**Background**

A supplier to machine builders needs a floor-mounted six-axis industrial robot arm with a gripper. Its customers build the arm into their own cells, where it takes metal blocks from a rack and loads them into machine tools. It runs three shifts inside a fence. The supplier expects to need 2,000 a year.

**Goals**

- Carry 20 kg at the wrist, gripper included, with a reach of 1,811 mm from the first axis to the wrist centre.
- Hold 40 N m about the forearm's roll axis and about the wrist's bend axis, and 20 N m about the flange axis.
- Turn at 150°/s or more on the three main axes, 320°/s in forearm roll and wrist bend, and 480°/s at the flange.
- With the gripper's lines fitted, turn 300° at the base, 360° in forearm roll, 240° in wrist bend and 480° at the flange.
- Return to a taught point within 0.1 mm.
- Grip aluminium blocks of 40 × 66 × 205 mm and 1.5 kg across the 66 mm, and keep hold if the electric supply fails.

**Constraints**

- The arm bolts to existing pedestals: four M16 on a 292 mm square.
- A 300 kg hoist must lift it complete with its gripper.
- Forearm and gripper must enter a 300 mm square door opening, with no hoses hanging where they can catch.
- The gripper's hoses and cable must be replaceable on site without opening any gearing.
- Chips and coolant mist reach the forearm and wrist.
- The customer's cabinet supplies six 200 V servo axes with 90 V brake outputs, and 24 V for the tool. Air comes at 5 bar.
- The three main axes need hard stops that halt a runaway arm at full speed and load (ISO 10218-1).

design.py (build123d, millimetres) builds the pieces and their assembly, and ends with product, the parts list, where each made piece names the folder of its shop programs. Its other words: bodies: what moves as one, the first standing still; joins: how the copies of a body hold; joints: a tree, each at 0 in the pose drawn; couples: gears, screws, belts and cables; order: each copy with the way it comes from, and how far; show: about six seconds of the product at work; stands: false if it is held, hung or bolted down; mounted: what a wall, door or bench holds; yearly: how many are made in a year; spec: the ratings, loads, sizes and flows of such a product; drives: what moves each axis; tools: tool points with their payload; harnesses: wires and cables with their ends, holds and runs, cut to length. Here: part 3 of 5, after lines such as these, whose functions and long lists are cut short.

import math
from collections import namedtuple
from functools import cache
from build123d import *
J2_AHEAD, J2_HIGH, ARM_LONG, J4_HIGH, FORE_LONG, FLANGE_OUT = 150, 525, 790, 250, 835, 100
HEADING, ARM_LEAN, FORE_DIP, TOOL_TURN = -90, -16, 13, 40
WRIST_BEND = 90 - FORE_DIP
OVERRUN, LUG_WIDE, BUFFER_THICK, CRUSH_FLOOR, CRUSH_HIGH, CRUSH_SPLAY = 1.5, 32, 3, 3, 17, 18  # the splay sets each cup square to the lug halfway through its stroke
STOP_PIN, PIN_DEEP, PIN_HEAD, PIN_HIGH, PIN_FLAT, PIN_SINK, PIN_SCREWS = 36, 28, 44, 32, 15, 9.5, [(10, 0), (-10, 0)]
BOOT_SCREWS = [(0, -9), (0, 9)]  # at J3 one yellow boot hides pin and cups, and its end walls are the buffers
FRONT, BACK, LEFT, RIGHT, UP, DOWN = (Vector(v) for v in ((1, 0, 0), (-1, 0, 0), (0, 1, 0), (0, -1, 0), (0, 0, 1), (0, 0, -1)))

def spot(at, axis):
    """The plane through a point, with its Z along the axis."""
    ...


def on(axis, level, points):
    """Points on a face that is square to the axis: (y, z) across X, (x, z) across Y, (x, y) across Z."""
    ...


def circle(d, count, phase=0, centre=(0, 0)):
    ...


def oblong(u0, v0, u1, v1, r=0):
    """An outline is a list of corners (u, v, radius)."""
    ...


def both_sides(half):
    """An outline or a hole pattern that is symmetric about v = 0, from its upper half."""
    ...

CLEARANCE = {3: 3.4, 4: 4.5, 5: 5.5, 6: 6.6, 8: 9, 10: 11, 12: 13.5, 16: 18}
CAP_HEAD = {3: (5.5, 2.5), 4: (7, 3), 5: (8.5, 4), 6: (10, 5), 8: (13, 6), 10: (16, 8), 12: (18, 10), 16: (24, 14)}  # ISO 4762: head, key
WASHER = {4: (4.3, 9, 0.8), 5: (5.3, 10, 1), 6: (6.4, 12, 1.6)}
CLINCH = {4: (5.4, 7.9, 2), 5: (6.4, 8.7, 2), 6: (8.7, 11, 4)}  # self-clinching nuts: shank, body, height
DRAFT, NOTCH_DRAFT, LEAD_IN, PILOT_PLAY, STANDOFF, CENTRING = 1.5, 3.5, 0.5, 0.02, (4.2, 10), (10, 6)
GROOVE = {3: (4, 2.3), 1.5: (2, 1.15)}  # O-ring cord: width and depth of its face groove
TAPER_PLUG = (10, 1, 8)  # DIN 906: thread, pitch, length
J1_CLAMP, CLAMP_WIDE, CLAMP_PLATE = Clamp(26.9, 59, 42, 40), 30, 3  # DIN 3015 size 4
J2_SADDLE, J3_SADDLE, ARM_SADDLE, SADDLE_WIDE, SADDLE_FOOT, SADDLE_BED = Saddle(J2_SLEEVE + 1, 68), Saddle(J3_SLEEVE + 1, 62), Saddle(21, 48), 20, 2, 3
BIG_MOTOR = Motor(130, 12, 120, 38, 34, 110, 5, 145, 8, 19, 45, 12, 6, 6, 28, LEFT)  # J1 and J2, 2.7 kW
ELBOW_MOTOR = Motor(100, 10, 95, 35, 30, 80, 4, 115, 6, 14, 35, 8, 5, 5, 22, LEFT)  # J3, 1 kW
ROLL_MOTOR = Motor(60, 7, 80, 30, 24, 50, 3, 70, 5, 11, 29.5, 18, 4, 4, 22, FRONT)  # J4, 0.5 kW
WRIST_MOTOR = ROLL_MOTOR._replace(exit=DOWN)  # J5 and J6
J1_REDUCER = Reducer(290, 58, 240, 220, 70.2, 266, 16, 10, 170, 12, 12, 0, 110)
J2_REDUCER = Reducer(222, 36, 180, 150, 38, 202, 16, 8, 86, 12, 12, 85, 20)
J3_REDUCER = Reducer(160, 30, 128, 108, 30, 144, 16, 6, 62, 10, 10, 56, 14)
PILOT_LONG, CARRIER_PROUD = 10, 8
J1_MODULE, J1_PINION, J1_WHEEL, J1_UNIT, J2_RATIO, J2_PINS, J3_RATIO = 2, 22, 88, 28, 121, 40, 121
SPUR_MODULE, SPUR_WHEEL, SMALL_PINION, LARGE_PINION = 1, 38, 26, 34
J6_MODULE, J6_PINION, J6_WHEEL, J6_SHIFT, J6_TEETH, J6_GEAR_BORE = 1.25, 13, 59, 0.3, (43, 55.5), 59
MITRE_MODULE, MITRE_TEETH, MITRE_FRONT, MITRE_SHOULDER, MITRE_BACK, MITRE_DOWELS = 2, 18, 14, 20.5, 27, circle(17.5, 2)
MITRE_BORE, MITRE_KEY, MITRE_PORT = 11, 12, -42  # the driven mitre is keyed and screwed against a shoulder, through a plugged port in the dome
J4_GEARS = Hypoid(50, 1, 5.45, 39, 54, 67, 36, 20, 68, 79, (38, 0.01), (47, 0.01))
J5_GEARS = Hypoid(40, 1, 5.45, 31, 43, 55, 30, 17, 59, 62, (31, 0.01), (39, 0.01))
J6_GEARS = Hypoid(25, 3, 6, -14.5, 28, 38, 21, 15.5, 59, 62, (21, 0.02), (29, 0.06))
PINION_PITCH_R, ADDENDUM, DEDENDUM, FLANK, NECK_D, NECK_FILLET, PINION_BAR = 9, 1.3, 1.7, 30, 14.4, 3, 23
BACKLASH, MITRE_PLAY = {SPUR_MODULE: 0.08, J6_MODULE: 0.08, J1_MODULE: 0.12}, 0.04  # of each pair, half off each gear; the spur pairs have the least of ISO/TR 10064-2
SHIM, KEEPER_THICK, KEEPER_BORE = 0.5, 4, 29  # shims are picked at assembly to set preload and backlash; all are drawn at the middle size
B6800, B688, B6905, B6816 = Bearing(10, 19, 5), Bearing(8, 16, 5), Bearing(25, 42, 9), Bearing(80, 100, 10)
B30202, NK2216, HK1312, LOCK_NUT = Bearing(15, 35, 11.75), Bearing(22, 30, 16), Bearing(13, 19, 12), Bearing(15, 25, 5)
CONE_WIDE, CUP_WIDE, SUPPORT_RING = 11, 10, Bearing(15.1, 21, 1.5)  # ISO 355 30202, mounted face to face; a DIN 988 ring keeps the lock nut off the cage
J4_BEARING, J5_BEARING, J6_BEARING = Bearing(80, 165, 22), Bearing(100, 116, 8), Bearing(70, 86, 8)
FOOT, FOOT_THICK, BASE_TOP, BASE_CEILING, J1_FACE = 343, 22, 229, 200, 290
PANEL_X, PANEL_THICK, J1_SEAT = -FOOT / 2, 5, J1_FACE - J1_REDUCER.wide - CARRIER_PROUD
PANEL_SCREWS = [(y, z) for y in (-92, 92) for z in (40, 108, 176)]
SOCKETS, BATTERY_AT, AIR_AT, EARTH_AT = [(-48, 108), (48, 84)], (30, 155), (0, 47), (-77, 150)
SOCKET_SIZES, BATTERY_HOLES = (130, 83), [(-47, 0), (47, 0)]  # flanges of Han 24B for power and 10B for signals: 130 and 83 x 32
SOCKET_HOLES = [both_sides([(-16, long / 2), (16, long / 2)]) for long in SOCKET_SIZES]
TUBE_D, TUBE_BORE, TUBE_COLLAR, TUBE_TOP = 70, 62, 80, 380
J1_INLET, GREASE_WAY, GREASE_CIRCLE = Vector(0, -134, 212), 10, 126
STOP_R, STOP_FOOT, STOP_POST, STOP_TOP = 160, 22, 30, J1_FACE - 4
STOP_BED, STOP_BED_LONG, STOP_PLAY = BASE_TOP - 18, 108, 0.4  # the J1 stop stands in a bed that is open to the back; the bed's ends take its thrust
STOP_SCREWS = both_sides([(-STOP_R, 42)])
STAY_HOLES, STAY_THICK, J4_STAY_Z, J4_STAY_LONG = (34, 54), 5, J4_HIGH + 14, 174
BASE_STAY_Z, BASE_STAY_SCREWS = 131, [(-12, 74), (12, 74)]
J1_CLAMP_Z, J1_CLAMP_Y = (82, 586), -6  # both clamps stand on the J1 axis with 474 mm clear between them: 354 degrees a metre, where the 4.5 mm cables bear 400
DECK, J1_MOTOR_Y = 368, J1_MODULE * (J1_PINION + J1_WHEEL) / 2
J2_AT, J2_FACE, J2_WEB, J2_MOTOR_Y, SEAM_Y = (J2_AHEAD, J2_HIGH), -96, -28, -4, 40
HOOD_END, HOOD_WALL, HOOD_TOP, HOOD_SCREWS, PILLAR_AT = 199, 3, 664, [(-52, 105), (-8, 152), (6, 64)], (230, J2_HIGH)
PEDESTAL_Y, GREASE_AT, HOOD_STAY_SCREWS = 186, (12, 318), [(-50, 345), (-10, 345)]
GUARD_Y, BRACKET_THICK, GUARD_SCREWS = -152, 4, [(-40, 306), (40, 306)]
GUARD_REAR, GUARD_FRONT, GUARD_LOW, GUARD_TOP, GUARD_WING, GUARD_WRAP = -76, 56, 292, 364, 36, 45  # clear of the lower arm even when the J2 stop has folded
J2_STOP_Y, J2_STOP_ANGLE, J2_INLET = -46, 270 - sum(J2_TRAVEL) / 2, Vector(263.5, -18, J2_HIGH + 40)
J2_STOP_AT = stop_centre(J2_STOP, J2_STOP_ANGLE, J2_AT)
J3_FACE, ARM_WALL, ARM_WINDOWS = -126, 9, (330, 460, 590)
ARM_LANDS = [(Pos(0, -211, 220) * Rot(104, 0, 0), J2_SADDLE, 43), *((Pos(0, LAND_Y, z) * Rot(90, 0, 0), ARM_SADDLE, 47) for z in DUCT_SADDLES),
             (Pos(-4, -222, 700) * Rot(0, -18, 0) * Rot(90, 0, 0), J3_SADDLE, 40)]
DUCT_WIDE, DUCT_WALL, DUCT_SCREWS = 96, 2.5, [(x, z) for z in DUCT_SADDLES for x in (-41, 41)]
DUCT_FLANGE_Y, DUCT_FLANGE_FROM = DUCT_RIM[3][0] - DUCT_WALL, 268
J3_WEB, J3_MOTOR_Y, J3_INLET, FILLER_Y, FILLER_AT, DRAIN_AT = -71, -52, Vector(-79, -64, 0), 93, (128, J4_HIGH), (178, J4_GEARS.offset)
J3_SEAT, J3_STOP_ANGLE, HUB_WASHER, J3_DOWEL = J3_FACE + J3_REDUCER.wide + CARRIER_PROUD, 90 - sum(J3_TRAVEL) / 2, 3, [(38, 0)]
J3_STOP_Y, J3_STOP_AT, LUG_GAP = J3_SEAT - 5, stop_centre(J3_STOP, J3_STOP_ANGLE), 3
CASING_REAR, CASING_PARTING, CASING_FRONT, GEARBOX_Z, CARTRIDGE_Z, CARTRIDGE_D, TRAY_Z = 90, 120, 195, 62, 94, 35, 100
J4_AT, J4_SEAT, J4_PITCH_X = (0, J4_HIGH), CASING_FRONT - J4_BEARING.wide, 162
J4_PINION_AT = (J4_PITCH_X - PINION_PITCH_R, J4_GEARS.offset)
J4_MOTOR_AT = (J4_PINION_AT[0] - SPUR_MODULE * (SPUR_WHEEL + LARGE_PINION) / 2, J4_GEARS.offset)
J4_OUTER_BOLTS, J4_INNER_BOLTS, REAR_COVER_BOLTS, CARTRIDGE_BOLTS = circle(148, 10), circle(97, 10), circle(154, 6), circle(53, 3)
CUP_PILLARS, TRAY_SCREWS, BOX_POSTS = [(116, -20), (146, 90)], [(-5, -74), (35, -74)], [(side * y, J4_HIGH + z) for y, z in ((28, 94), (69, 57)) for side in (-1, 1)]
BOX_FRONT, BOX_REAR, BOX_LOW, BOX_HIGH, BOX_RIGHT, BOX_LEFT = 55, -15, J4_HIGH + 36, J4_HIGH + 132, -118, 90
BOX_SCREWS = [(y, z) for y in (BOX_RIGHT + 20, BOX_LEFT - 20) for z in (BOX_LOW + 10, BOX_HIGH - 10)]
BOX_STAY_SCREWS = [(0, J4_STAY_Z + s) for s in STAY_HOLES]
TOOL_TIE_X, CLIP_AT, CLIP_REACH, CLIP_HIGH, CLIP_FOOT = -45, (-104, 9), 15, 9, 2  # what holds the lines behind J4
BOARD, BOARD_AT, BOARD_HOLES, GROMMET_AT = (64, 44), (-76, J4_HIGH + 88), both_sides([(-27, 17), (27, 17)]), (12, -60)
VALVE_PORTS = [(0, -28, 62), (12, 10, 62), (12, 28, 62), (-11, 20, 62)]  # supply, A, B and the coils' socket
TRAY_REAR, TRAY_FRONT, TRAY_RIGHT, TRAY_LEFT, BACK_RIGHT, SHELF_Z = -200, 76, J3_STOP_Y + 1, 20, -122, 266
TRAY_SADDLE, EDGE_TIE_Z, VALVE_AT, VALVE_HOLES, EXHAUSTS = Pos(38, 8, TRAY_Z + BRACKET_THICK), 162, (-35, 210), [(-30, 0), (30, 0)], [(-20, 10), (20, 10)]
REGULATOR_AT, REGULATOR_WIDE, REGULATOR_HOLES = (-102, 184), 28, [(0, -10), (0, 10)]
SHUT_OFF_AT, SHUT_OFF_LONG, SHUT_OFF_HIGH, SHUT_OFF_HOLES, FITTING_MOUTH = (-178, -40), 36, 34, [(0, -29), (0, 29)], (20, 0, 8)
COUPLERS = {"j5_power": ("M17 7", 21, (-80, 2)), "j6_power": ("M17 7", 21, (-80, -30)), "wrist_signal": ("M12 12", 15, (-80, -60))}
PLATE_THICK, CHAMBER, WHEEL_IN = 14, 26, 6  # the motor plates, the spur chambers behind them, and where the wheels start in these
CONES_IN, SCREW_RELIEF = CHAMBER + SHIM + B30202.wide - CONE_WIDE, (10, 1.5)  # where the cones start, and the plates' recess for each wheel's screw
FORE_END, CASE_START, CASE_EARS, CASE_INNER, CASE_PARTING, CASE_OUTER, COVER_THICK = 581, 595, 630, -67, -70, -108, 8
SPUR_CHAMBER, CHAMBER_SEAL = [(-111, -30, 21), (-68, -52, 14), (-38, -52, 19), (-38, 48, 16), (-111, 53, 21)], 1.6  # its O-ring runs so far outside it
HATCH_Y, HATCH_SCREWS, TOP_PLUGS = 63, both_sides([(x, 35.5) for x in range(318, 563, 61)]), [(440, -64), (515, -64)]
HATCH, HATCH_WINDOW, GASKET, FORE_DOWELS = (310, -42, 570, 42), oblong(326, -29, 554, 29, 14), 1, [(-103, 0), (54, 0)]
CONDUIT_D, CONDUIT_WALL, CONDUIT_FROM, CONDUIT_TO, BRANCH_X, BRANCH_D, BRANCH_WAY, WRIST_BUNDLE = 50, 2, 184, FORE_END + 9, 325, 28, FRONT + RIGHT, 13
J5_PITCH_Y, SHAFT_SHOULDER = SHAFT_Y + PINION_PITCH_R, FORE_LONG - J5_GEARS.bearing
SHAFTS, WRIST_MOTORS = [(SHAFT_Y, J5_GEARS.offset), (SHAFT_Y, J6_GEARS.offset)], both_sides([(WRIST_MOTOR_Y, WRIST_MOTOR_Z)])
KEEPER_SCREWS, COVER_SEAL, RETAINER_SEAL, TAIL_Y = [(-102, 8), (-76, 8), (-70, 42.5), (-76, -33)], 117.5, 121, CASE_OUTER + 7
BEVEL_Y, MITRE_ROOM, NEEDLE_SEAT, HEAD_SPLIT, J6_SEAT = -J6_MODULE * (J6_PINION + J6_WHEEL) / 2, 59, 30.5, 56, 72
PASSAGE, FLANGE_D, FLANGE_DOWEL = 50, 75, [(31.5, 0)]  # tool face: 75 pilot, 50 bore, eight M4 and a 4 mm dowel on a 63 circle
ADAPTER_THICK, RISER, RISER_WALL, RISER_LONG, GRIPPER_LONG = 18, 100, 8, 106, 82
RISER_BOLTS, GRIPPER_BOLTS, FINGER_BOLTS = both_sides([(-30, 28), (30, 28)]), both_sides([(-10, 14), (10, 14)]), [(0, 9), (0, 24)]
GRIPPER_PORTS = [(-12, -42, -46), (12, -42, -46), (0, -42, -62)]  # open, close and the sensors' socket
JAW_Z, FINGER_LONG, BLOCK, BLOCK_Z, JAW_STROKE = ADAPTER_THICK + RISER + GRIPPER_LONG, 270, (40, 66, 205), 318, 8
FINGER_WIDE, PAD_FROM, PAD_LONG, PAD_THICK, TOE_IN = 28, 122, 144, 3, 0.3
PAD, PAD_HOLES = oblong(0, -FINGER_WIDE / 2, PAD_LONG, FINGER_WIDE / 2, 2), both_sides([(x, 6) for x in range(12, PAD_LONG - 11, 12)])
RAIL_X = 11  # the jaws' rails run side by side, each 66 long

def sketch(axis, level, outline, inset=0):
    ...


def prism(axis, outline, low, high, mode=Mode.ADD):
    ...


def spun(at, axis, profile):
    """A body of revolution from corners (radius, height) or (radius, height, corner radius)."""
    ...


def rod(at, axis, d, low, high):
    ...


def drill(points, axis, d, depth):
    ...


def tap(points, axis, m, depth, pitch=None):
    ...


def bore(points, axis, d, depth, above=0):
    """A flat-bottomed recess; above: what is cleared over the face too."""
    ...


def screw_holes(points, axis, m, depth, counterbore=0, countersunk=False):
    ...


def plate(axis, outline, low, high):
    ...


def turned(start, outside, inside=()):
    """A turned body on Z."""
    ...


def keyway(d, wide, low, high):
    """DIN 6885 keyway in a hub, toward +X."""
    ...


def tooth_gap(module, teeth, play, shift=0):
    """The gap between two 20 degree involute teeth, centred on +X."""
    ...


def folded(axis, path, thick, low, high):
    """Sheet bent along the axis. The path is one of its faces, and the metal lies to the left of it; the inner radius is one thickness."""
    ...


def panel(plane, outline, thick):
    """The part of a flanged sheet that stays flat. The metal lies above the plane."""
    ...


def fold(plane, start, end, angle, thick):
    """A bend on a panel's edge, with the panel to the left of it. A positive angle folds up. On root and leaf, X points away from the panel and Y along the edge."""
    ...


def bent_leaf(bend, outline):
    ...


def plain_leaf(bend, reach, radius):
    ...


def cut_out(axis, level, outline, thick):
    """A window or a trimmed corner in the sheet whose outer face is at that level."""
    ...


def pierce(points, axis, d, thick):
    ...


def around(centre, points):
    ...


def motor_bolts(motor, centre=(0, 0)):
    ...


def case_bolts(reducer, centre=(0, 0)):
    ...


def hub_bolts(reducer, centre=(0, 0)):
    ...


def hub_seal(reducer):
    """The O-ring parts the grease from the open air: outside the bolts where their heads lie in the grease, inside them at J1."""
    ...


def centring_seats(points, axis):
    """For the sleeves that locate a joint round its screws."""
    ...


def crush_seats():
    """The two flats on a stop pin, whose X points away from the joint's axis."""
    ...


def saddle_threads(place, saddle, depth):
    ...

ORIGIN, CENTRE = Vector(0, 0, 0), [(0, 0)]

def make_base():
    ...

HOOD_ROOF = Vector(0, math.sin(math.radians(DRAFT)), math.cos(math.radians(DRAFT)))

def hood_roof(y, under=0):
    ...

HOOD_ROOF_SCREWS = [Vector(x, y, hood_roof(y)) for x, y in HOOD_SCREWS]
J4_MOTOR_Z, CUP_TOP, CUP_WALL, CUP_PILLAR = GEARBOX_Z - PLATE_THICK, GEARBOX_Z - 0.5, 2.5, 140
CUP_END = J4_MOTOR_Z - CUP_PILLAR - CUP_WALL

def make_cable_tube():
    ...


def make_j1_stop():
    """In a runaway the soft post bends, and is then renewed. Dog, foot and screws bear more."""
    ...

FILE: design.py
def make_gripper_riser():
    half = RISER / 2
    with BuildPart() as riser:
        with BuildSketch(Plane.XZ):
            Rectangle(RISER, RISER)
            Rectangle(RISER - 2 * RISER_WALL, RISER - 2 * RISER_WALL, mode=Mode.SUBTRACT)
        extrude(amount=RISER_LONG / 2, both=True)
        bore(on(DOWN, -half, CENTRE), DOWN, PASSAGE, RISER_WALL + 0.5)
        screw_holes(on(DOWN, -half, RISER_BOLTS), DOWN, 6, RISER_WALL)
        screw_holes(on(UP, half, GRIPPER_BOLTS), UP, 6, RISER_WALL)
        centring_seats(on(DOWN, -half, RISER_BOLTS[::2]), DOWN)
        centring_seats(on(UP, half, GRIPPER_BOLTS[::2]), UP)
        drill(on(UP, half, RISER_BOLTS), UP, 12, RISER_WALL + 1)  # for the driver
        drill(on(UP, half, [(-7, -44), (7, -44)]), UP, 5, RISER_WALL + 1)  # for a cable tie
    return riser.part


@cache
def make_finger():
    def bed(z):
        return PAD_THICK - (z - PAD_FROM) * math.tan(math.radians(TOE_IN))

    with BuildPart() as finger:
        plate(FRONT, [(0, 1, 0), (20, 1, 3), (20, 120, 200), (12, FINGER_LONG, 4), (bed(FINGER_LONG), FINGER_LONG, 2), (bed(PAD_FROM - 3), PAD_FROM - 3, 12), (0, PAD_FROM - 18, 12)],
              -FINGER_WIDE / 2, FINGER_WIDE / 2)
        screw_holes(on(LEFT, 20, FINGER_BOLTS), LEFT, 6, 20, counterbore=7)
        centring_seats(on(RIGHT, 0, FINGER_BOLTS), RIGHT)
    return finger.part


@cache
def make_finger_pad():
    """50 Shore A. The holes soften it and take up oil."""
    with BuildPart() as pad:
        plate(UP, PAD, 0, PAD_THICK)
        pierce(on(UP, PAD_THICK, PAD_HOLES), UP, 8, PAD_THICK)
    return pad.part


# ================================================================ sheet metal
def make_connector_plate():
    outer = PANEL_X - PANEL_THICK
    with BuildPart() as panel:
        folded(LEFT, [(PANEL_X, 26), (PANEL_X, 190)], PANEL_THICK, -100, 100)
        pierce(on(BACK, outer, PANEL_SCREWS), BACK, CLEARANCE[5], PANEL_THICK)
        for centre, long, holes in zip(SOCKETS, SOCKET_SIZES, SOCKET_HOLES):
            cut_out(BACK, outer, around(centre, oblong(-18, 7.5 - long / 2, 18, long / 2 - 7.5, 3)), PANEL_THICK)
            tap(on(BACK, outer, around(centre, holes)), BACK, 4, 7)
        cut_out(BACK, outer, around(BATTERY_AT, oblong(-40, -21, 40, 21, 3)), PANEL_THICK)
        tap(on(BACK, outer, around(BATTERY_AT, BATTERY_HOLES)), BACK, 4, 7)
        tap(on(BACK, outer, [EARTH_AT]), BACK, 5, 7)
        pierce(on(BACK, outer, [AIR_AT]), BACK, 12.5, PANEL_THICK)
        tap(on(BACK, outer, BASE_STAY_SCREWS), BACK, 5, 7)
    return panel.part


def make_j1_cable_stay():
    """Reaches from the connector plate to the J1 axis, and carries the lower harness clamp."""
    end = -J1_CLAMP.high / 2
    with BuildPart() as stay:
        folded(LEFT, [(end, J1_CLAMP_Z[0] - CLAMP_WIDE / 2), (end, BASE_STAY_Z), (PANEL_X, BASE_STAY_Z), (PANEL_X, 64)], STAY_THICK, -28, 28)
        pierce(on(BACK, PANEL_X, BASE_STAY_SCREWS), BACK, CLEARANCE[5], STAY_THICK)
        tap(on(FRONT, end, circle(J1_CLAMP.holes, 2, 0, (0, J1_CLAMP_Z[0]))), FRONT, 6, STAY_THICK + 2)
    return stay.part


def make_elbow_cable_stay():
    """An angle whose tongue carries the wrist harness's clip, and the tool lines' tie in a hole of its own."""
    with BuildPart() as stay:
        folded(LEFT, [(0, J4_STAY_LONG), (0, 0), (64, 0)], STAY_THICK, -15, 15)
        pierce(on(DOWN, 0, [(s, 0) for s in STAY_HOLES]), DOWN, CLEARANCE[5], STAY_THICK)
        pierce(on(BACK, 0, [(0, BOX_FRONT + STAY_THICK - TOOL_TIE_X)]), BACK, 6, STAY_THICK)
        tap(on(BACK, 0, [(CLIP_AT[1] - CLIP_REACH, BOX_FRONT + STAY_THICK - CLIP_AT[0])]), BACK, 5, STAY_THICK + 2)
    return stay.part


def make_cover_stay():
    with BuildPart() as stay:
        folded(FRONT, [(PEDESTAL_Y + BRACKET_THICK, 333), (PEDESTAL_Y + BRACKET_THICK, 625), (170, hood_roof(170, HOOD_WALL)), (52, hood_roof(52, HOOD_WALL))], BRACKET_THICK, -64, 15)
        pierce(on(LEFT, PEDESTAL_Y + BRACKET_THICK, HOOD_STAY_SCREWS), LEFT, CLEARANCE[6], BRACKET_THICK)
        pierce([p - HOOD_ROOF * HOOD_WALL for p in HOOD_ROOF_SCREWS], HOOD_ROOF, CLINCH[6][0], BRACKET_THICK)
    return stay.part


GUARD_PLANE, GUARD_SLOPE = Plane((0, GUARD_Y, 0), FRONT, RIGHT), [(0, GUARD_TOP), (GUARD_REAR + 4, GUARD_LOW + GUARD_WING + 4)]
GUARD_FOLD = fold(GUARD_PLANE, (GUARD_REAR, GUARD_LOW + GUARD_WING), (GUARD_REAR, GUARD_LOW), -GUARD_WRAP, BRACKET_THICK)
GUARD_SADDLE = GUARD_FOLD.leaf * Pos(46, 4, BRACKET_THICK) * Rot(0, 0, -55)

def make_cable_guard():
    """The sleeve slides on its sloping shoulder. A wing follows the turret round to the back, and carries the saddle there."""
    with BuildPart() as guard:
        panel(GUARD_PLANE, [(GUARD_REAR, GUARD_LOW, 0), (GUARD_FRONT, GUARD_LOW, 8), (GUARD_FRONT, GUARD_TOP, 48), *((*p, 0) for p in GUARD_SLOPE), (GUARD_REAR, GUARD_LOW + GUARD_WING, 0)], BRACKET_THICK)
        plain_leaf(fold(GUARD_PLANE, *GUARD_SLOPE, -90, BRACKET_THICK), 18, 5)
        bent_leaf(GUARD_FOLD, [(0, 0, 0), (6, 0, 6), (59, -39, 6), (82, -23, 6), (38, GUARD_WING + 3, 6), (8, GUARD_WING + 3, 3), (5, GUARD_WING, 3), (0, GUARD_WING, 0)])
        pierce(on(RIGHT, GUARD_Y - BRACKET_THICK, GUARD_SCREWS), RIGHT, CLEARANCE[6], BRACKET_THICK)
        saddle_threads(GUARD_SADDLE, J2_SADDLE, BRACKET_THICK + 2)
    return guard.part


def make_equipment_bracket():
    """A back plate between a tray and a shelf. The tray is narrower, for the J3 lug to pass."""
    back, low, high = Plane((TRAY_REAR, 0, 0), LEFT, FRONT), TRAY_Z + 2 * BRACKET_THICK, SHELF_Z - 2 * BRACKET_THICK
    with BuildPart() as bracket:
        panel(back, [(TRAY_RIGHT, low, 0), (TRAY_LEFT, low, 0), (TRAY_LEFT, high, 0), (BACK_RIGHT, high, 0), (BACK_RIGHT, low + 6, 8), (TRAY_RIGHT, low + 6, 3)], BRACKET_THICK)
        plain_leaf(fold(back, (TRAY_LEFT, high), (BACK_RIGHT, high), 90, BRACKET_THICK), 28, 5)
        plain_leaf(fold(back, (TRAY_RIGHT, low), (TRAY_LEFT, low), 90, BRACKET_THICK), TRAY_FRONT - TRAY_REAR - 2 * BRACKET_THICK, 3)
        for kind, d, at in COUPLERS.values():
            pierce(on(DOWN, TRAY_Z, around(at, both_sides([(-25, d / 2), (25, d / 2)]))), DOWN, 6, BRACKET_THICK)
        pierce(on(DOWN, TRAY_Z, TRAY_SCREWS), DOWN, CLEARANCE[8], BRACKET_THICK)
        pierce(on(BACK, TRAY_REAR, [(0, EDGE_TIE_Z)]), BACK, 6, BRACKET_THICK)
        pierce(on(BACK, TRAY_REAR, around(REGULATOR_AT, REGULATOR_HOLES)), BACK, CLEARANCE[4], BRACKET_THICK)
        tap(on(BACK, TRAY_REAR, around(VALVE_AT, VALVE_HOLES)), BACK, 4, BRACKET_THICK + 2)
        tap(on(UP, SHELF_Z, around(SHUT_OFF_AT, SHUT_OFF_HOLES)), UP, 4, BRACKET_THICK + 2)
        saddle_threads(TRAY_SADDLE, J3_SADDLE, BRACKET_THICK + 2)
    return bracket.part


def make_valve_box():
    with BuildPart() as box:
        folded(LEFT, [(BOX_REAR, BOX_LOW + 16), (BOX_REAR, BOX_LOW), (BOX_FRONT, BOX_LOW), (BOX_FRONT, BOX_HIGH), (BOX_REAR, BOX_HIGH), (BOX_REAR, BOX_HIGH - 16)], 2, BOX_RIGHT, BOX_LEFT)
        pierce(on(FRONT, BOX_FRONT, BOX_POSTS), FRONT, CLEARANCE[5], 2)
        pierce(on(DOWN, BOX_LOW, [GROMMET_AT]), DOWN, 25, 2)
        pierce(on(FRONT, BOX_FRONT, around(BOARD_AT, BOARD_HOLES)), FRONT, STANDOFF[0], 2)
        pierce(on(FRONT, BOX_FRONT, BOX_STAY_SCREWS), FRONT, CLINCH[5][0], 2)
        pierce(on(BACK, BOX_REAR, BOX_SCREWS), BACK, CLINCH[4][0], 2)
    return box.part


def make_valve_box_lid():
    with BuildPart() as lid:
        folded(UP, [(BOX_FRONT, BOX_RIGHT - 3), (BOX_REAR, BOX_RIGHT - 3), (BOX_REAR, BOX_LEFT + 3), (BOX_FRONT, BOX_LEFT + 3)], 1.5, J4_HIGH - 25, BOX_HIGH)
        cut_out(BACK, BOX_REAR - 1.5, oblong(BOX_RIGHT + 12, J4_HIGH - 40, BOX_LEFT - 12, BOX_LOW, 8), 1.5)
        pierce(on(BACK, BOX_REAR - 1.5, BOX_SCREWS), BACK, CLEARANCE[4], 1.5)
    return lid.part


def make_forearm_hatch():
    with BuildPart() as hatch:
        folded(UP, [(x, HATCH_Y + GASKET) for x in HATCH[::2]], 2, *HATCH[1::2])
        pierce(on(LEFT, HATCH_Y + GASKET + 2, HATCH_SCREWS), LEFT, CLEARANCE[4], 2)
    return hatch.part


def make_hatch_gasket():
    """Closed-cell foam, which the hatch squeezes by a third."""
    with BuildPart() as gasket:
        plate(UP, oblong(*HATCH, 3), 0, 1.5 * GASKET)
        cut_out(UP, 1.5 * GASKET, HATCH_WINDOW, 1.5 * GASKET)
        pierce(on(UP, 1.5 * GASKET, HATCH_SCREWS), UP, CLEARANCE[4], 1.5 * GASKET)
    return gasket.part


def make_valve_board():
    with BuildPart() as board:
        prism(UP, oblong(-BOARD[0] / 2, -BOARD[1] / 2, BOARD[0] / 2, BOARD[1] / 2), 0, 1.6)
        pierce(on(UP, 1.6, BOARD_HOLES), UP, 3.2, 1.6)
    return board.part


# ================================================================ bought parts
def hexagon(across_flats, low, high, mode=Mode.ADD):
    prism(UP, [(*p, 0) for p in circle(across_flats / math.cos(math.pi / 6), 6)], low, high, mode)


def shank(m, length):
    return [(m / 2, 0.12 * m - length), (0.38 * m, -length), (0, -length)]


@cache
def make_cap_screw(m, length):
    head, key = CAP_HEAD[m]
    with BuildPart() as screw:
        add(spun(ORIGIN, UP, [(0, m), (head / 2 - m / 10, m), (head / 2, 0.9 * m), (head / 2, 0), (m / 2, 0), *shank(m, length)]))
        hexagon(key, 0.45 * m, m, Mode.SUBTRACT)
    return screw.part


@cache
def make_button_screw(m, length):
    with BuildPart() as screw:
        add(spun(ORIGIN, UP, [(0, 0.55 * m), (0.6 * m, 0.55 * m, 0.4 * m), (0.9 * m, 0.1 * m), (0.9 * m, 0), (m / 2, 0), *shank(m, length)]))
        hexagon(0.62 * m, 0.2 * m, m, Mode.SUBTRACT)
    return screw.part


@cache
def make_countersunk_screw(m, length):
    with BuildPart() as screw:
        add(spun(ORIGIN, UP, [(0, 0), (1.12 * m, 0), (m / 2, -0.62 * m), *shank(m, length)]))
        hexagon(0.62 * m, -0.4 * m, 0, Mode.SUBTRACT)
    return screw.part


@cache
def make_plug(m):
    """Screw plug with a collar and a bonded seal; the sight glass has the same outside."""
    with BuildPart() as plug:
        turned(-8, [(m, 0), (m + 4, 3)])
        hexagon(m / 2, 0.5, 3, Mode.SUBTRACT)
    return plug.part


@cache
def make_flush_plug():
    """Its taper thread is drawn plain."""
    with BuildPart() as plug:
        turned(-TAPER_PLUG[2], [(TAPER_PLUG[0], 0)])
        hexagon(5, -4, 0, Mode.SUBTRACT)
    return plug.part


@cache
def make_buffer(stop):
    with BuildPart() as buffer:
        turned(-BUFFER_THICK, [(stop.cup - 2 * stop.wall + 0.3, 0), (stop.cup, BUFFER_THICK)])
    return buffer.part


@cache
def make_washer(m):
    with BuildPart() as washer:
        add(spun(ORIGIN, UP, oblong(m / 2 + 0.2, 0, 2 * m, 1.5)))
    return washer.part


@cache
def make_plain_washer(m):
    hole, outside, thick = WASHER[m]
    with BuildPart() as washer:
        add(spun(ORIGIN, UP, oblong(hole / 2, 0, outside / 2, thick)))
    return washer.part


@cache
def make_clinch_nut(m):
    hole, body, high = CLINCH[m]
    with BuildPart() as nut:
        add(spun(ORIGIN, UP, [(m / 2, -0.9), (hole / 2, -0.9), (hole / 2, 0), (body / 2, 0), (body / 2, high), (m / 2, high)]))
    return nut.part


@cache
def make_sleeve(inside, outside, long):
    """Shim rings, wear sleeves and standoffs; also lock nuts, the wave spring as it sits, and needle bearings, whose cup and needles are one ring"""
    with BuildPart() as sleeve:
        add(spun(ORIGIN, UP, oblong(inside / 2, 0, outside / 2, long)))
    return sleeve.part


@cache
def make_pin(d, length):
    with BuildPart() as pin:
        turned(0, [(d, length)])
    return pin.part


def make_diamond_pin():
    """Its head is relieved along X, toward the pilot, so that it only clocks the joint."""
    with BuildPart() as pin:
        turned(0, [(8.02, 11.5), (7.99, 20)])
        for side in (1, -1):
            prism(UP, both_sides([(2.8 * side, 0, 0), (0.25 * side, 5, 0), (5 * side, 5, 0)]), 11.5, 20, Mode.SUBTRACT)
    return pin.part


@cache
def make_key(long=10):
    with BuildPart() as key:
        prism(FRONT, oblong(-2, 1, 2, 1 + long, 2), 3, 7)
    return key.part


@cache
def make_spacer(m, length, stud):
    """Hexagon spacer with a stud below and a tapped hole above."""
    with BuildPart() as spacer:
        hexagon(CAP_HEAD[m][0], 0, length)
        add(rod(ORIGIN, UP, m, -stud, 0))
        bore(on(UP, length, CENTRE), UP, m, 2 * m)
    return spacer.part


@cache
def make_o_ring(d, cord):
    with BuildPart() as ring:
        Torus(d / 2, cord / 2)
    return ring.part


def make_chamber_o_ring():
    """A round ring, as it lies in its groove."""
    track = sketch(UP, 0, SPUR_CHAMBER, -CHAMBER_SEAL).outer_wire()
    with BuildPart() as ring:
        with BuildSketch(Plane(track @ 0, UP, track % 0)):
            Circle(0.75)
        sweep(path=track)
    return ring.part


def make_lip_seal(shaft, outside, wide):
    a, b = shaft / 2, outside / 2
    with BuildPart() as seal:
        add(spun(ORIGIN, UP, [(a + 0.8, 0), (b, 0), (b, wide), (b - 1.2, wide), (b - 1.2, 1.4), (a + 1.8, 1.4), (a + 1.4, 0.8 * wide), (a, 0.8 * wide), (a, 0.6 * wide)]))
    return seal.part


def raceway(bearing, side):
    """One ring's section. The rolling elements are drawn as a band on the inner ring"""
    middle, deep, w = (bearing.bore + bearing.outside) / 4, min((bearing.outside - bearing.bore) / 2, bearing.wide), bearing.wide
    back, land, play = (bearing.outside if side > 0 else bearing.bore) / 2, middle + side * 0.12 * deep, 0.02 * (side > 0)
    track, half = middle + 0.28 * deep + play, 0.24 * deep + play
    return spun(ORIGIN, UP, [(back, 0), (land, 0), (land, w / 2 - half), (track, w / 2 - half), (track, w / 2 + half), (land, w / 2 + half), (land, w), (back, w)])


@cache
def make_inner_ring(bearing):
    with BuildPart() as ring:
        add(raceway(bearing, -1))
        if bearing == J4_BEARING:
            screw_holes(on(UP, bearing.wide, J4_INNER_BOLTS), UP, 5, bearing.wide)
    return ring.part


@cache
def make_outer_ring(bearing):
    with BuildPart() as ring:
        add(raceway(bearing, 1))
        if bearing == J4_BEARING:
            screw_holes(on(UP, bearing.wide, J4_OUTER_BOLTS), UP, 5, bearing.wide)
    return ring.part


def taper_track(z):
    return 15.7 - z * math.tan(math.radians(13))


@cache
def make_taper_cone():
    """Its back face is z = 0. The rollers and their cage are drawn as a band"""
    with BuildPart() as cone:
        add(spun(ORIGIN, UP, [(B30202.bore / 2, 0), (12.8, 0), (12.8, 2.2), (taper_track(2.2), 2.2), (taper_track(10), 10), (10.4, 10), (10.4, CONE_WIDE), (B30202.bore / 2, CONE_WIDE)]))
    return cone.part


@cache
def make_taper_cup():
    low, high = B30202.wide - CUP_WIDE, B30202.wide
    with BuildPart() as cup:
        add(spun(ORIGIN, UP, [(taper_track(low) + 0.02, low), (B30202.outside / 2, low), (B30202.outside / 2, high), (taper_track(high) + 0.02, high)]))
    return cup.part


def motor_section(motor):
    a = motor.square / 2
    b = math.sqrt(2) * (motor.bolts / 2 - CAP_HEAD[motor.screw][0] / 2 - 2) - a
    return both_sides([(-a, b, 2), (-b, a, 2), (b, a, 2), (a, b, 2)])


def motor_socket(motor, power):
    """Where the socket for power and brake, or for the encoder, stands on the motor; its mouth; its diameter."""
    d = motor.plug if power else 15
    if motor.exit == DOWN:  # both on the end cap
        foot = Vector(10 if power else -13, 0, d / 2 - 4 - motor.stator - motor.brake - motor.encoder)
    else:
        foot = Vector(motor.square / 2 + (0 if motor.exit == FRONT else d / 2 + 1), 0, -motor.stator - (motor.brake / 2 if power else motor.brake + motor.encoder / 2))
    return foot, foot + motor.exit * (d / 2 + 2), d


def add_socket(motor, power):
    foot, mouth, d = motor_socket(motor, power)
    if motor.exit != DOWN:
        prism(FRONT, around((foot.Y, foot.Z), oblong(-d / 2, -d / 2, d / 2, d / 2, 3)), motor.square / 4 + 3, foot.X + d / 2 - 1)
    add(rod(mouth, motor.exit, d - 3, -d / 2, 0))


@cache
def make_motor_stator(motor):
    """The flange's face is z = 0 and the shaft points up."""
    a = motor.square / 2
    with BuildPart() as stator:
        prism(UP, oblong(-a, -a, a, a, a / 5), -motor.flange, 0)
        prism(UP, motor_section(motor), -motor.stator, -motor.flange)
        turned(0, [(motor.pilot - PILOT_PLAY, motor.spigot)])
        pierce(on(UP, 0, motor_bolts(motor)), UP, CLEARANCE[motor.screw], motor.flange)
        bore(on(UP, motor.spigot, CENTRE), UP, motor.shaft + 4.04, motor.stator + motor.spigot)
        bore(on(UP, -16, CENTRE), UP, a + 1, motor.stator - 26)
    return stator.part


@cache
def make_motor_rotor(motor):
    journal, disc = motor.shaft + 4, -motor.stator - motor.brake / 2
    with BuildPart() as rotor:
        turned(-motor.stator - motor.brake - 8, [(8, disc - 2), (motor.square / 2, disc + 2), (journal, 10.05 - motor.stator), (motor.square / 2, -16.05), (journal, motor.collar), (motor.shaft, motor.length)])
        prism(FRONT, oblong(-motor.key / 2, motor.collar + 1, motor.key / 2, motor.length - 1, motor.key / 2), motor.shaft / 4, (motor.shaft + motor.key) / 2 - 0.5)
        bore(on(UP, motor.length, CENTRE), UP, motor.end_screw, 3 * motor.end_screw)
    return rotor.part


@cache
def make_motor_brake(motor):
    with BuildPart() as brake:
        prism(UP, motor_section(motor), -motor.stator - motor.brake, -motor.stator)
        if motor.exit != DOWN:
            add_socket(motor, True)
        bore(on(UP, -motor.stator, CENTRE), UP, motor.shaft + 6, motor.brake)
        bore(on(UP, -motor.stator - motor.brake / 2 + 2.3, CENTRE), UP, motor.square / 2 + 2, 4.6)
    return brake.part


@cache
def make_motor_encoder(motor):
    top = -motor.stator - motor.brake
    with BuildPart() as encoder:
        add(spun(ORIGIN, UP, [(0, top), (0.3 * motor.square + 9, top), (0.3 * motor.square + 8, top - motor.encoder, 5), (0, top - motor.encoder)]))
        add_socket(motor, False)
        if motor.exit == DOWN:
            add_socket(motor, True)
        bore(on(UP, top, CENTRE), UP, 9, 10)
    return encoder.part


def make_reducer_case(unit):
    """The pin ring. Its bolting face is z = 0, and the carrier's face is above."""
    with BuildPart() as case:
        turned(-PILOT_LONG, [(unit.pilot - PILOT_PLAY, 0), (unit.case, unit.wide)], [(unit.carrier + 0.04, 2), (unit.carrier - 14, unit.wide - 14), (unit.carrier + 0.04, unit.wide)])
        screw_holes(on(UP, unit.wide, case_bolts(unit)), UP, unit.case_screw, unit.wide, counterbore=unit.case_screw + 1)
    return case.part


def crank(unit, at=ORIGIN, play=0):
    """A crank above its gear. Its two eccentrics are drawn as one collar"""
    gear, journal, collar = (unit.cranks - unit.sun - 1) / 2, 8 + play, 12 + play
    return spun(at, UP, [(0, -20), (gear, -20), (gear, -11), (journal, -11), (journal, -play), (collar, -play), (collar, 11 + play), (journal, 11 + play), (journal, 17 + play), (0, 17 + play)])


@cache
def make_j2_reducer_crank():
    with BuildPart() as shaft:
        add(crank(J2_REDUCER))
    return shaft.part


def make_reducer_carrier(unit):
    """The carrier with its two main bearings and cycloid discs. J3's cranks are drawn in one with it"""
    top, d = unit.wide + CARRIER_PROUD, unit.carrier - PILOT_PLAY
    with BuildPart() as carrier:
        turned(-8, [(d, 1.96), (unit.carrier - 15, unit.wide - 13.96), (d, top)], [(unit.bore, top)] if unit.cranks else [(unit.sun + 0.06, 20), (unit.bore, top)])
        bore(on(UP, top, hub_bolts(unit)), UP, unit.hub_screw, 20)
        if unit == J1_REDUCER:  # the grease's way past the cranks and through the discs
            pierce(on(UP, top, circle(GREASE_CIRCLE, 3, 30)), UP, GREASE_WAY, top + 8)
        if unit == J2_REDUCER:
            add([crank(unit, p, 0.03) for p in on(UP, 0, circle(unit.cranks, 3))], mode=Mode.SUBTRACT)
        if unit == J3_REDUCER:
            add([crank(unit, p) for p in on(UP, 0, circle(unit.cranks, 3))])
            bore(on(UP, top, J3_DOWEL), UP, 8.02, 10)
    return carrier.part


def make_reducer_input(unit, motor, long):
    """The input gear, bored for the motor's shaft; z = 0 is the motor's flange."""
    with BuildPart() as gear:
        turned(motor.collar, [(unit.bore - 6, motor.length + 8), (unit.sun, long)], [(motor.shaft + 0.02, motor.length + 1), (CLEARANCE[motor.end_screw], long)])
        keyway(motor.shaft, motor.key, motor.collar, motor.length + 1)
    return gear.part


def make_j1_reducer_input():
    with BuildPart() as sleeve:
        turned(J1_FACE - 19.95, [(J1_REDUCER.sun, 312), (B6816.bore, 343)], [(TUBE_D + 2, 343)])
        bore(on(UP, 312, circle(96, 6)), UP, 5, 12)
    return sleeve.part


def mitre(hole, hub, back):
    """The cone's apex is the origin, and a tooth stands on +X."""
    r, s = MITRE_MODULE * MITRE_TEETH / 2, MITRE_MODULE * math.sqrt(0.5)
    tip, root = (r + 0.9 * s, r - 0.9 * s), (2 * r - MITRE_SHOULDER, MITRE_SHOULDER)
    gap = Plane((0, 0, 2 * r), (1, 0, -1), (1, 0, 1)) * tooth_gap(MITRE_MODULE, MITRE_TEETH * math.sqrt(2), MITRE_PLAY / 2)
    cutter = Solid.make_loft([gap.outer_wire().transform_geometry(Matrix([[f, 0, 0, 0], [0, f, 0, 0], [0, 0, f, 0]])) for f in (0.6, 1.02)], ruled=True)
    add(spun(ORIGIN, UP, [(hole / 2, MITRE_FRONT), (1.4 * r - MITRE_FRONT, MITRE_FRONT), (0.7 * tip[0], 0.7 * tip[1]), tip, root, (hub / 2, MITRE_SHOULDER), (hub / 2, back), (hole / 2, back)]))
    add([Rot(0, 0, 360 * (k + 0.5) / MITRE_TEETH) * cutter for k in range(MITRE_TEETH)], mode=Mode.SUBTRACT)


def make_driving_mitre_gear():
    """Its hub lies in the ring bearing, between one shim that sets the mitres and one that sets the hypoid."""
    back = MITRE_SHOULDER + SHIM + B6905.wide + 0.2
    with BuildPart() as gear:
        mitre(B6800.bore + 0.01, B6905.bore, back)
        bore(on(UP, back, MITRE_DOWELS), UP, 3.01, 6)
    return gear.part


def make_mitre_gear():
    with BuildPart() as gear:
        mitre(MITRE_BORE + 0.01, 20, MITRE_BACK)
        keyway(MITRE_BORE, 4, MITRE_FRONT, MITRE_BACK)
    return gear.part


@cache
def make_clamp_half(clamp):
    with BuildPart() as half:
        prism(UP, oblong(-clamp.long / 2, -CLAMP_WIDE / 2, clamp.long / 2, CLAMP_WIDE / 2, 5), 0, clamp.high / 2)
        add(rod((0, 0, clamp.high / 2), LEFT, clamp.bore, -CLAMP_WIDE, CLAMP_WIDE), mode=Mode.SUBTRACT)
        pierce(on(DOWN, 0, circle(clamp.holes, 2)), DOWN, CLEARANCE[6], clamp.high / 2)
    return half.part


@cache
def make_clamp_plate():
    with BuildPart() as cover:
        prism(UP, oblong(-J1_CLAMP.long / 2, -CLAMP_WIDE / 2, J1_CLAMP.long / 2, CLAMP_WIDE / 2, 5), 0, CLAMP_PLATE)
        pierce(on(DOWN, 0, circle(J1_CLAMP.holes, 2)), DOWN, CLEARANCE[6], CLAMP_PLATE)
    return cover.part


@cache
def make_saddle(saddle):
    """A rubber-lined band on a foot with two holes; the bundle runs along Y."""
    middle, half = UP * (saddle.bore / 2 + SADDLE_BED), SADDLE_WIDE / 2
    with BuildPart() as clip:
        prism(UP, oblong(-saddle.holes / 2 - 6, -half, saddle.holes / 2 + 6, half, 5), 0, SADDLE_FOOT)
        add(rod(middle, LEFT, saddle.bore + 5, -half, half))
        add(rod(middle, LEFT, saddle.bore, -half, half), mode=Mode.SUBTRACT)
        pierce(on(DOWN, 0, circle(saddle.holes, 2)), DOWN, CLEARANCE[5], SADDLE_FOOT)
    return clip.part


def make_harness_clip():
    """A rubber-lined loop clip; the bundle runs along Y."""
    with BuildPart() as clip:
        add(rod(UP * CLIP_HIGH, LEFT, 2 * CLIP_HIGH - 0.2, -7.5, 7.5))
        prism(UP, oblong(0, -6, CLIP_REACH + 6, 6, 2), 0, CLIP_FOOT)
        add(rod(UP * CLIP_HIGH, LEFT, WRIST_BUNDLE, -8, 8), mode=Mode.SUBTRACT)
        pierce(on(DOWN, 0, [(CLIP_REACH, 0)]), DOWN, CLEARANCE[5], CLIP_FOOT)
    return clip.part


def make_branch_grommet():
    """Its lips lie on the conduit's wall, inside and out."""
    outer, inner = CONDUIT_D / 2, CONDUIT_D / 2 - CONDUIT_WALL
    with BuildPart() as grommet:
        add([spun(ORIGIN, FRONT, oblong(r, -20, r + 1.5, 20)) for r in (inner - 1.5, outer)])
        add(rod(ORIGIN, RIGHT, BRANCH_D + 4, 0, CONDUIT_D), mode=Mode.INTERSECT)
        add(rod(ORIGIN, RIGHT, BRANCH_D, 0, outer + 2) - rod(ORIGIN, FRONT, 2 * inner - 3, -20, 20))
        add(rod(RIGHT * (outer + inner) / 2, BRANCH_WAY, WRIST_BUNDLE, -15, 15), mode=Mode.SUBTRACT)
    return grommet.part


def make_socket(k):
    half = SOCKET_SIZES[k] / 2
    with BuildPart() as socket:
        prism(UP, oblong(-21.5, -half - 5, 21.5, half + 5, 4), 0, 4)
        prism(UP, oblong(-21, 5.5 - half, 21, half - 5.5, 5), 4, 28)
        prism(UP, oblong(-17, 9.5 - half, 17, half - 9.5, 2), 16, 28, Mode.SUBTRACT)
        prism(UP, oblong(-17, 9.5 - half, 17, half - 9.5, 2), -18, 0)
        pierce(on(UP, 4, SOCKET_HOLES[k]), UP, CLEARANCE[4], 4)
    return socket.part


def make_battery_box():
    with BuildPart() as box:
        prism(UP, oblong(-53, -23, 53, 23, 5), 0, 4)
        prism(UP, oblong(-40, -22, 40, 22, 8), 4, 16)
        prism(UP, oblong(-38, -20, 38, 20, 12), -118, 0)
        pierce(on(UP, 4, BATTERY_HOLES), UP, CLEARANCE[4], 4)
    return box.part


def make_air_union():
    with BuildPart() as union:
        turned(-16, [(12, 16)], [(6, 16)])
        hexagon(17, 0, 6)
        bore(on(UP, 16, CENTRE), UP, 6, 32)
    return union.part


def make_union_nut():
    with BuildPart() as nut:
        hexagon(18, 0, 6)
        pierce(on(UP, 6, CENTRE), UP, 12, 6)
    return nut.part


def make_grommet():
    with BuildPart() as grommet:
        turned(-2, [(29, 0), (25, 2), (27, 4)], [(20, 4)])
    return grommet.part


def make_valve():
    with BuildPart() as valve:
        prism(UP, oblong(-36, -38, 36, 38, 3), 0, 20)
        prism(UP, oblong(-22, -42, 22, 42, 4), 20, 52)
        add([rod(p, UP, 10, -10, 0) for p in VALVE_PORTS])
        pierce(on(UP, 20, VALVE_HOLES), UP, CLEARANCE[4], 20)
    return valve.part


@cache
def make_silencer():
    with BuildPart() as silencer:
        hexagon(13, 0, 6)
        add(spun(ORIGIN, UP, [(0, 6), (6, 6), (4.5, 24, 2), (0, 24)]))
    return silencer.part


def side_ports(wide, high):
    """The two ports of an in-line unit, on Y."""
    return [Plane(side * wide / 2 + UP * high, FRONT, side) for side in (RIGHT, LEFT)]


REGULATOR_PORTS, SHUT_OFF_PORTS = side_ports(REGULATOR_WIDE, 0), side_ports(SHUT_OFF_LONG, 18)
GAUGE_PORT = Plane(FRONT * REGULATOR_WIDE / 2, UP, FRONT)


def make_filter_regulator():
    """The origin lies between its ports; the bowl hangs below, and the fluted knob stands above."""
    half = REGULATOR_WIDE / 2
    with BuildPart() as body:
        prism(UP, oblong(-half, -half, half, half, 4), -16, 16)
        add(spun(ORIGIN, UP, [(0, 26), (10, 26), (12, 16), (12, -58, 8), (4, -58), (4, -66), (0, -66)]))
        turned(26, [(23, 48, 2)])
        add([rod(p, UP, 4, 0, 20) for p in on(UP, 30, circle(25, 10))], mode=Mode.SUBTRACT)
        bore(on(BACK, -half, REGULATOR_HOLES), BACK, 4, 8)
        for port in (*REGULATOR_PORTS, GAUGE_PORT):
            bore([port.origin], port.z_dir, 5, 6)
    return body.part


def make_pressure_gauge():
    with BuildPart() as gauge:
        turned(-4, [(5, 0), (12, 5), (27, 18)])
        bore([UP * 18], UP, 22, 1.5)
    return gauge.part


def make_shut_off_valve():
    with BuildPart() as valve:
        prism(UP, oblong(-10, -35, 10, 35, 4), 0, 4)
        prism(UP, oblong(-10, -SHUT_OFF_LONG / 2, 10, SHUT_OFF_LONG / 2, 3), 4, SHUT_OFF_HIGH)
        turned(SHUT_OFF_HIGH, [(14, SHUT_OFF_HIGH + 8), (26, SHUT_OFF_HIGH + 18, 2)])
        prism(FRONT, oblong(-16, SHUT_OFF_HIGH + 12, 16, SHUT_OFF_HIGH + 32, 5), -3.5, 3.5)
        pierce(on(UP, 4, SHUT_OFF_HOLES), UP, CLEARANCE[4], 4)
        for port in SHUT_OFF_PORTS:
            bore([port.origin], port.z_dir, 5, 6)
    return valve.part


@cache
def make_elbow_fitting():
    with BuildPart() as fitting:
        turned(-4, [(5, 0), (10, 14)])
        add(spun(FITTING_MOUTH, BACK, [(0, 0), (5.5, 0), (5.5, 13), (4, 14), (4, FITTING_MOUTH[0]), (0, FITTING_MOUTH[0])]))
    return fitting.part


def jaw_rail(x, top, play=0):
    half = [(5 - play, top), (5 - play, -6 - play), (9 - play, -6 - play), (9 - play, play - 14)]
    return [(x + u, z, 0) for u, z in half] + [(x - u, z, 0) for u, z in reversed(half)]


def make_gripper_body():
    with BuildPart() as body:
        prism(UP, oblong(-21, -34, 21, 34, 4), -GRIPPER_LONG, -30)
        prism(UP, oblong(-23, -42, 23, 42, 3), -30, 0)
        for x in (-RAIL_X, RAIL_X):
            prism(LEFT, jaw_rail(x, 0), -BLOCK[1] / 2 - JAW_STROKE, BLOCK[1] / 2 + JAW_STROKE, Mode.SUBTRACT)
        add([rod(p, RIGHT, 8, -8, 0) for p in GRIPPER_PORTS])
        bore(on(DOWN, -GRIPPER_LONG, GRIPPER_BOLTS), DOWN, 6, 14)
        centring_seats(on(DOWN, -GRIPPER_LONG, GRIPPER_BOLTS[::2]), DOWN)
    return body.part


@cache
def make_gripper_jaw():
    outer = BLOCK[1] / 2
    with BuildPart() as jaw:
        prism(LEFT, jaw_rail(RAIL_X, 0, 0.02), -outer, outer)
        prism(LEFT, jaw_rail(RAIL_X, 1, 0.02), outer - 16, outer)
        prism(FRONT, oblong(outer - 16, 0.5, outer, 32), -FINGER_WIDE / 2, RAIL_X + 5)
        bore(on(LEFT, outer, FINGER_BOLTS), LEFT, 6, 14)
        centring_seats(on(LEFT, outer, FINGER_BOLTS), LEFT)
    return jaw.part


def make_block():
    with BuildPart() as block:
        Box(*BLOCK, align=(Align.CENTER, Align.CENTER, Align.MIN))
        chamfer(block.edges(), 1)
    return block.part


# ================================================================ where things stand
def frame(at, axis, across=None):
    return Location(Plane(Vector(at), across, axis) if across else spot(at, axis))


def spots(link, axis, level, points):
    return [link * frame(p, axis) for p in on(axis, level, points)]


def mesh_angle(gear, teeth, mate, mate_teeth):
    """How far a gear is turned on its axis to fall into its mate's teeth."""
    a, b = ((one.inverse() * other * Pos(0, 0, 10)).position for one, other in ((gear, mate), (mate, gear)))
    phase = math.atan2(b.Y, b.X) * mate_teeth / math.tau
    return math.remainder(math.degrees(math.atan2(a.Y, a.X)) - (0.5 - phase) * 360 / teeth, 360 / teeth)


def meshed(gear, teeth, mate, mate_teeth):
    return gear * Rot(0, 0, mesh_angle(gear, teeth, mate, mate_teeth))


def hypoid_pinion(ring, gears, ring_turn):
    return ring * frame((0, gears.offset, PINION_PITCH_R), FRONT, DOWN) * Rot(0, 0, -ring_turn * gears.teeth / gears.starts)


BASE = TURRET = Rot(0, 0, HEADING)
ARM = TURRET * Pos(J2_AHEAD, 0, J2_HIGH) * Rot(0, ARM_LEAN, 0)
ELBOW = ARM * Pos(0, 0, ARM_LONG) * Rot(0, FORE_DIP - ARM_LEAN, 0)
FORE = ELBOW * Pos(0, 0, J4_HIGH)
CASE = FORE * Pos(FORE_LONG, 0, 0)
WRIST = CASE * Rot(0, WRIST_BEND, 0)
J4_AXIS, J6_AXIS = FORE * frame(ORIGIN, FRONT), WRIST * frame(ORIGIN, FRONT)
FLANGE = J6_AXIS * Rot(0, 0, TOOL_TURN - 90)
TOOL = FLANGE * Pos(0, 0, FLANGE_OUT)
JAWS = [TOOL * Pos(0, 0, JAW_Z) * Rot(0, 0, turn) for turn in (0, 180)]

J1_UNIT_AT = TURRET * frame((0, 0, J1_FACE), DOWN)
J2_UNIT_AT, J3_UNIT_AT = ARM * frame((0, J2_FACE, 0), LEFT), ARM * frame((0, J3_FACE, ARM_LONG), LEFT)
J2_HUB_AT, J3_HUB_AT = spots(TURRET, LEFT, J2_FACE, [J2_AT])[0], ELBOW * frame((0, J3_FACE, 0), LEFT)
J2_CRANKS = spots(J2_HUB_AT, UP, 0, circle(J2_REDUCER.cranks, 3))
MOTORS = [TURRET * frame((0, J1_MOTOR_Y, DECK), DOWN, RIGHT), TURRET * frame((J2_AHEAD, J2_MOTOR_Y, J2_HIGH), RIGHT, UP), ELBOW * frame((0, J3_MOTOR_Y, 0), RIGHT, FRONT),
          ELBOW * frame((*J4_MOTOR_AT, J4_MOTOR_Z), UP, LEFT), *spots(FORE, FRONT, FORE_END, WRIST_MOTORS)]
MOTOR_SIZES = [BIG_MOTOR, BIG_MOTOR, ELBOW_MOTOR, ROLL_MOTOR, WRIST_MOTOR, WRIST_MOTOR]
J4_RING, WRIST_RINGS = FORE * frame((J4_PITCH_X, 0, 0), BACK, UP), CASE * frame((0, J5_PITCH_Y, 0), RIGHT)
J5_RING = WRIST_RINGS * Rot(0, 0, -WRIST_BEND)
BEVEL_SHAFT = meshed(J6_AXIS * Pos(BEVEL_Y, 0) * Rot(0, 0, 180), J6_PINION, FLANGE, J6_WHEEL)
APEX = Pos(0, 0, J5_PITCH_Y - BEVEL_Y)
J6_RING_TURN = mesh_angle(WRIST_RINGS * APEX, MITRE_TEETH, BEVEL_SHAFT, MITRE_TEETH)
J6_RING = WRIST_RINGS * Rot(0, 0, J6_RING_TURN)
MITRES = [J6_RING * APEX, BEVEL_SHAFT]
PINIONS = [hypoid_pinion(J4_RING, J4_GEARS, 0), hypoid_pinion(WRIST_RINGS, J5_GEARS, -WRIST_BEND), hypoid_pinion(WRIST_RINGS, J6_GEARS, J6_RING_TURN)]
MOUTHS = [p * Pos(0, 0, z) for p, z in zip(PINIONS, (GEARBOX_Z - J4_HIGH, CASE_START - FORE_LONG, CASE_START - FORE_LONG))]
PINION_BEARINGS = [mouth * frame(UP * (CONES_IN + CONE_WIDE), side) for mouth in MOUTHS for side in (UP, DOWN)]
PINION_NEEDLES = [p * Pos(0, 0, -g.bearing - NK2216.wide) for p, g in zip(PINIONS, (J4_GEARS, J5_GEARS, J6_GEARS))]

STOP_PINS = [link * frame(on(RIGHT, y, [at])[0], RIGHT, FRONT.rotate(Axis.Y, -angle))
             for link, y, at, angle in ((TURRET, J2_STOP_Y, J2_STOP_AT, J2_STOP_ANGLE), (ELBOW, J3_STOP_Y, J3_STOP_AT, J3_STOP_ANGLE))]
CRUSH_CUPS = [pin * Location(flat) for pin in STOP_PINS for flat in crush_seats()]
CENTRINGS = [*spots(TOOL, UP, ADAPTER_THICK, RISER_BOLTS[::2]), *spots(TOOL, UP, ADAPTER_THICK + RISER, GRIPPER_BOLTS[::2]), *(p for jaw in JAWS for p in spots(jaw, LEFT, BLOCK[1] / 2, FINGER_BOLTS))]
ROTORS = [meshed(MOTORS[0], J1_PINION, J1_UNIT_AT, J1_WHEEL), *MOTORS[1:3],
          *(meshed(m, teeth, p, SPUR_WHEEL) for m, teeth, p in zip(MOTORS[3:], (LARGE_PINION, SMALL_PINION, LARGE_PINION), PINIONS))]
J2_INPUT_LONG, J3_INPUT_LONG = J2_MOTOR_Y - J2_FACE + 20, J3_MOTOR_Y - J3_FACE + 20
GEAR_ENDS = [*(m * Pos(0, 0, WHEEL_IN) * Rot(180, 0, 0) for m in MOUTHS), *(r * Pos(0, 0, WRIST_MOTOR.collar + 12) for r in ROTORS[3:]), *(m * frame(UP * MITRE_FRONT, DOWN) for m in MITRES)]
KEEPERS = [*spots(ELBOW, DOWN, GEARBOX_Z + CHAMBER - KEEPER_THICK, around(J4_PINION_AT, CARTRIDGE_BOLTS)), *spots(FORE, BACK, CASE_START + CHAMBER - KEEPER_THICK, KEEPER_SCREWS)]
# From the turret to the elbow: place, size, copy, body
SADDLES = [(TURRET * GUARD_SADDLE, J2_SADDLE, "J2 saddle-1", "turret"),
           *((ARM * place, saddle, copy, "arm") for (place, saddle, half), copy in zip(ARM_LANDS, ("J2 saddle-2", "Arm saddle-1", "Arm saddle-2", "J3 saddle-1"))),
           (ELBOW * TRAY_SADDLE, J3_SADDLE, "J3 saddle-2", "elbow")]
J1_CLAMPS = [link * frame((-side.X * J1_CLAMP.high / 2, y, z), side) for link, side, y, z in zip((BASE, TURRET), (FRONT, BACK), (0, J1_CLAMP_Y), J1_CLAMP_Z)]
ELBOW_STAY, CLIP = ELBOW * frame((BOX_FRONT + STAY_THICK, 0, J4_STAY_Z), BACK, UP), ELBOW * frame((*CLIP_AT, J4_STAY_Z), DOWN, RIGHT)
BOARD_PLACE, VALVE_PLACE = ELBOW * frame((BOX_FRONT - STANDOFF[1], *BOARD_AT), BACK, RIGHT), ELBOW * frame((TRAY_REAR + BRACKET_THICK, *VALVE_AT), FRONT)
HOOD_FIXINGS = [*(TURRET * frame(p, HOOD_ROOF) for p in HOOD_ROOF_SCREWS), *spots(TURRET, LEFT, HOOD_END, [PILLAR_AT])]
CUP_FIXINGS, DUCT_FIXINGS, BOOT_FIXINGS = spots(ELBOW, DOWN, CUP_END, CUP_PILLARS), spots(ARM, RIGHT, DUCT_FLANGE_Y, DUCT_SCREWS), spots(STOP_PINS[1], UP, PIN_HIGH + BUFFER_THICK, BOOT_SCREWS)
REGULATOR_PLACE, SHUT_OFF_PLACE = ELBOW * Pos(TRAY_REAR + BRACKET_THICK + REGULATOR_WIDE / 2, *REGULATOR_AT), ELBOW * Pos(*SHUT_OFF_AT, SHELF_Z)
FITTINGS = [place * Location(port) for place, ports in ((SHUT_OFF_PLACE, SHUT_OFF_PORTS), (REGULATOR_PLACE, REGULATOR_PORTS)) for port in ports]
PANEL_OUT, COVER_OUT, ON_WASHER = PANEL_X - PANEL_THICK, CASE_OUTER - COVER_THICK, Pos(0, 0, 1.5)


def in_groove(place, d, cord):
    return place * Pos(0, 0, -GROOVE[cord][1] / 2) * make_o_ring(d, cord)


def motor_screws(k):
    return spots(MOTORS[k], DOWN, -MOTOR_SIZES[k].flange, motor_bolts(MOTOR_SIZES[k]))


def case_screws(place, unit):
    return spots(place, UP, unit.wide - unit.case_screw - 1, case_bolts(unit))


if __name__ == "__main__":
    cap, button, countersunk = make_cap_screw, make_button_screw, make_countersunk_screw
    assembly = Compound(children=[
        BASE * make_base(),  # Base-1
        BASE * make_cable_tube(),  # Cable tube-1
        BASE * Pos(-STOP_R, 0, STOP_BED) * make_j1_stop(),  # J1 stop-1
        *[p * cap(12, 40) for p in spots(BASE, UP, STOP_BED + STOP_FOOT, STOP_SCREWS)],  # Stop screw
        in_groove(BASE * Pos(0, 0, J1_SEAT), hub_seal(J1_REDUCER), 3),  # J1 hub O-ring-1
        *[p * cap(12, 40) for p in spots(BASE, DOWN, BASE_CEILING + 2, hub_bolts(J1_REDUCER))],  # J1 hub screw
        BASE * make_connector_plate(),  # Connector plate-1
        *[p * cap(5, 12) for p in spots(BASE, BACK, PANEL_OUT, PANEL_SCREWS)],  # Panel screw
        *[p * make_socket(0) for p in spots(BASE, BACK, PANEL_OUT, SOCKETS[:1])],  # Power socket
        *[p * make_socket(1) for p in spots(BASE, BACK, PANEL_OUT, SOCKETS[1:])],  # Base socket
        *[p * make_battery_box() for p in spots(BASE, BACK, PANEL_OUT, [BATTERY_AT])],  # Battery box
        *[p * cap(4, 8) for p in spots(BASE, BACK, PANEL_OUT - 4, [*(q for s, holes in zip(SOCKETS, SOCKET_HOLES) for q in around(s, holes)), *around(BATTERY_AT, BATTERY_HOLES)])],  # Socket screw
        *[p * make_air_union() for p in spots(BASE, BACK, PANEL_OUT, [AIR_AT])],  # Air union
        *[p * make_union_nut() for p in spots(BASE, FRONT, PANEL_X, [AIR_AT])],  # Union nut
        *[p * make_plain_washer(5) for p in spots(BASE, FRONT, PANEL_X, [EARTH_AT])],  # Earth lock washer
        *[p * cap(5, 6) for p in spots(BASE, FRONT, PANEL_X + WASHER[5][2], [EARTH_AT])],  # Earth screw
        BASE * make_j1_cable_stay(),  # J1 cable stay-1
        *[p * make_clamp_half(J1_CLAMP) for p in J1_CLAMPS + [c * Pos(0, 0, J1_CLAMP.high) * Rot(180, 0, 0) for c in J1_CLAMPS]],  # J1 clamp half
        *[p * Pos(0, 0, J1_CLAMP.high) * make_clamp_plate() for p in J1_CLAMPS],  # J1 clamp plate
        *[p * cap(6, 50) for p in spots(J1_CLAMPS[0], UP, J1_CLAMP.high + CLAMP_PLATE, circle(J1_CLAMP.holes, 2))],  # Base clamp screw
        *[p * cap(6, 55) for p in spots(J1_CLAMPS[1], UP, J1_CLAMP.high + CLAMP_PLATE, circle(J1_CLAMP.holes, 2))],  # Turret clamp screw
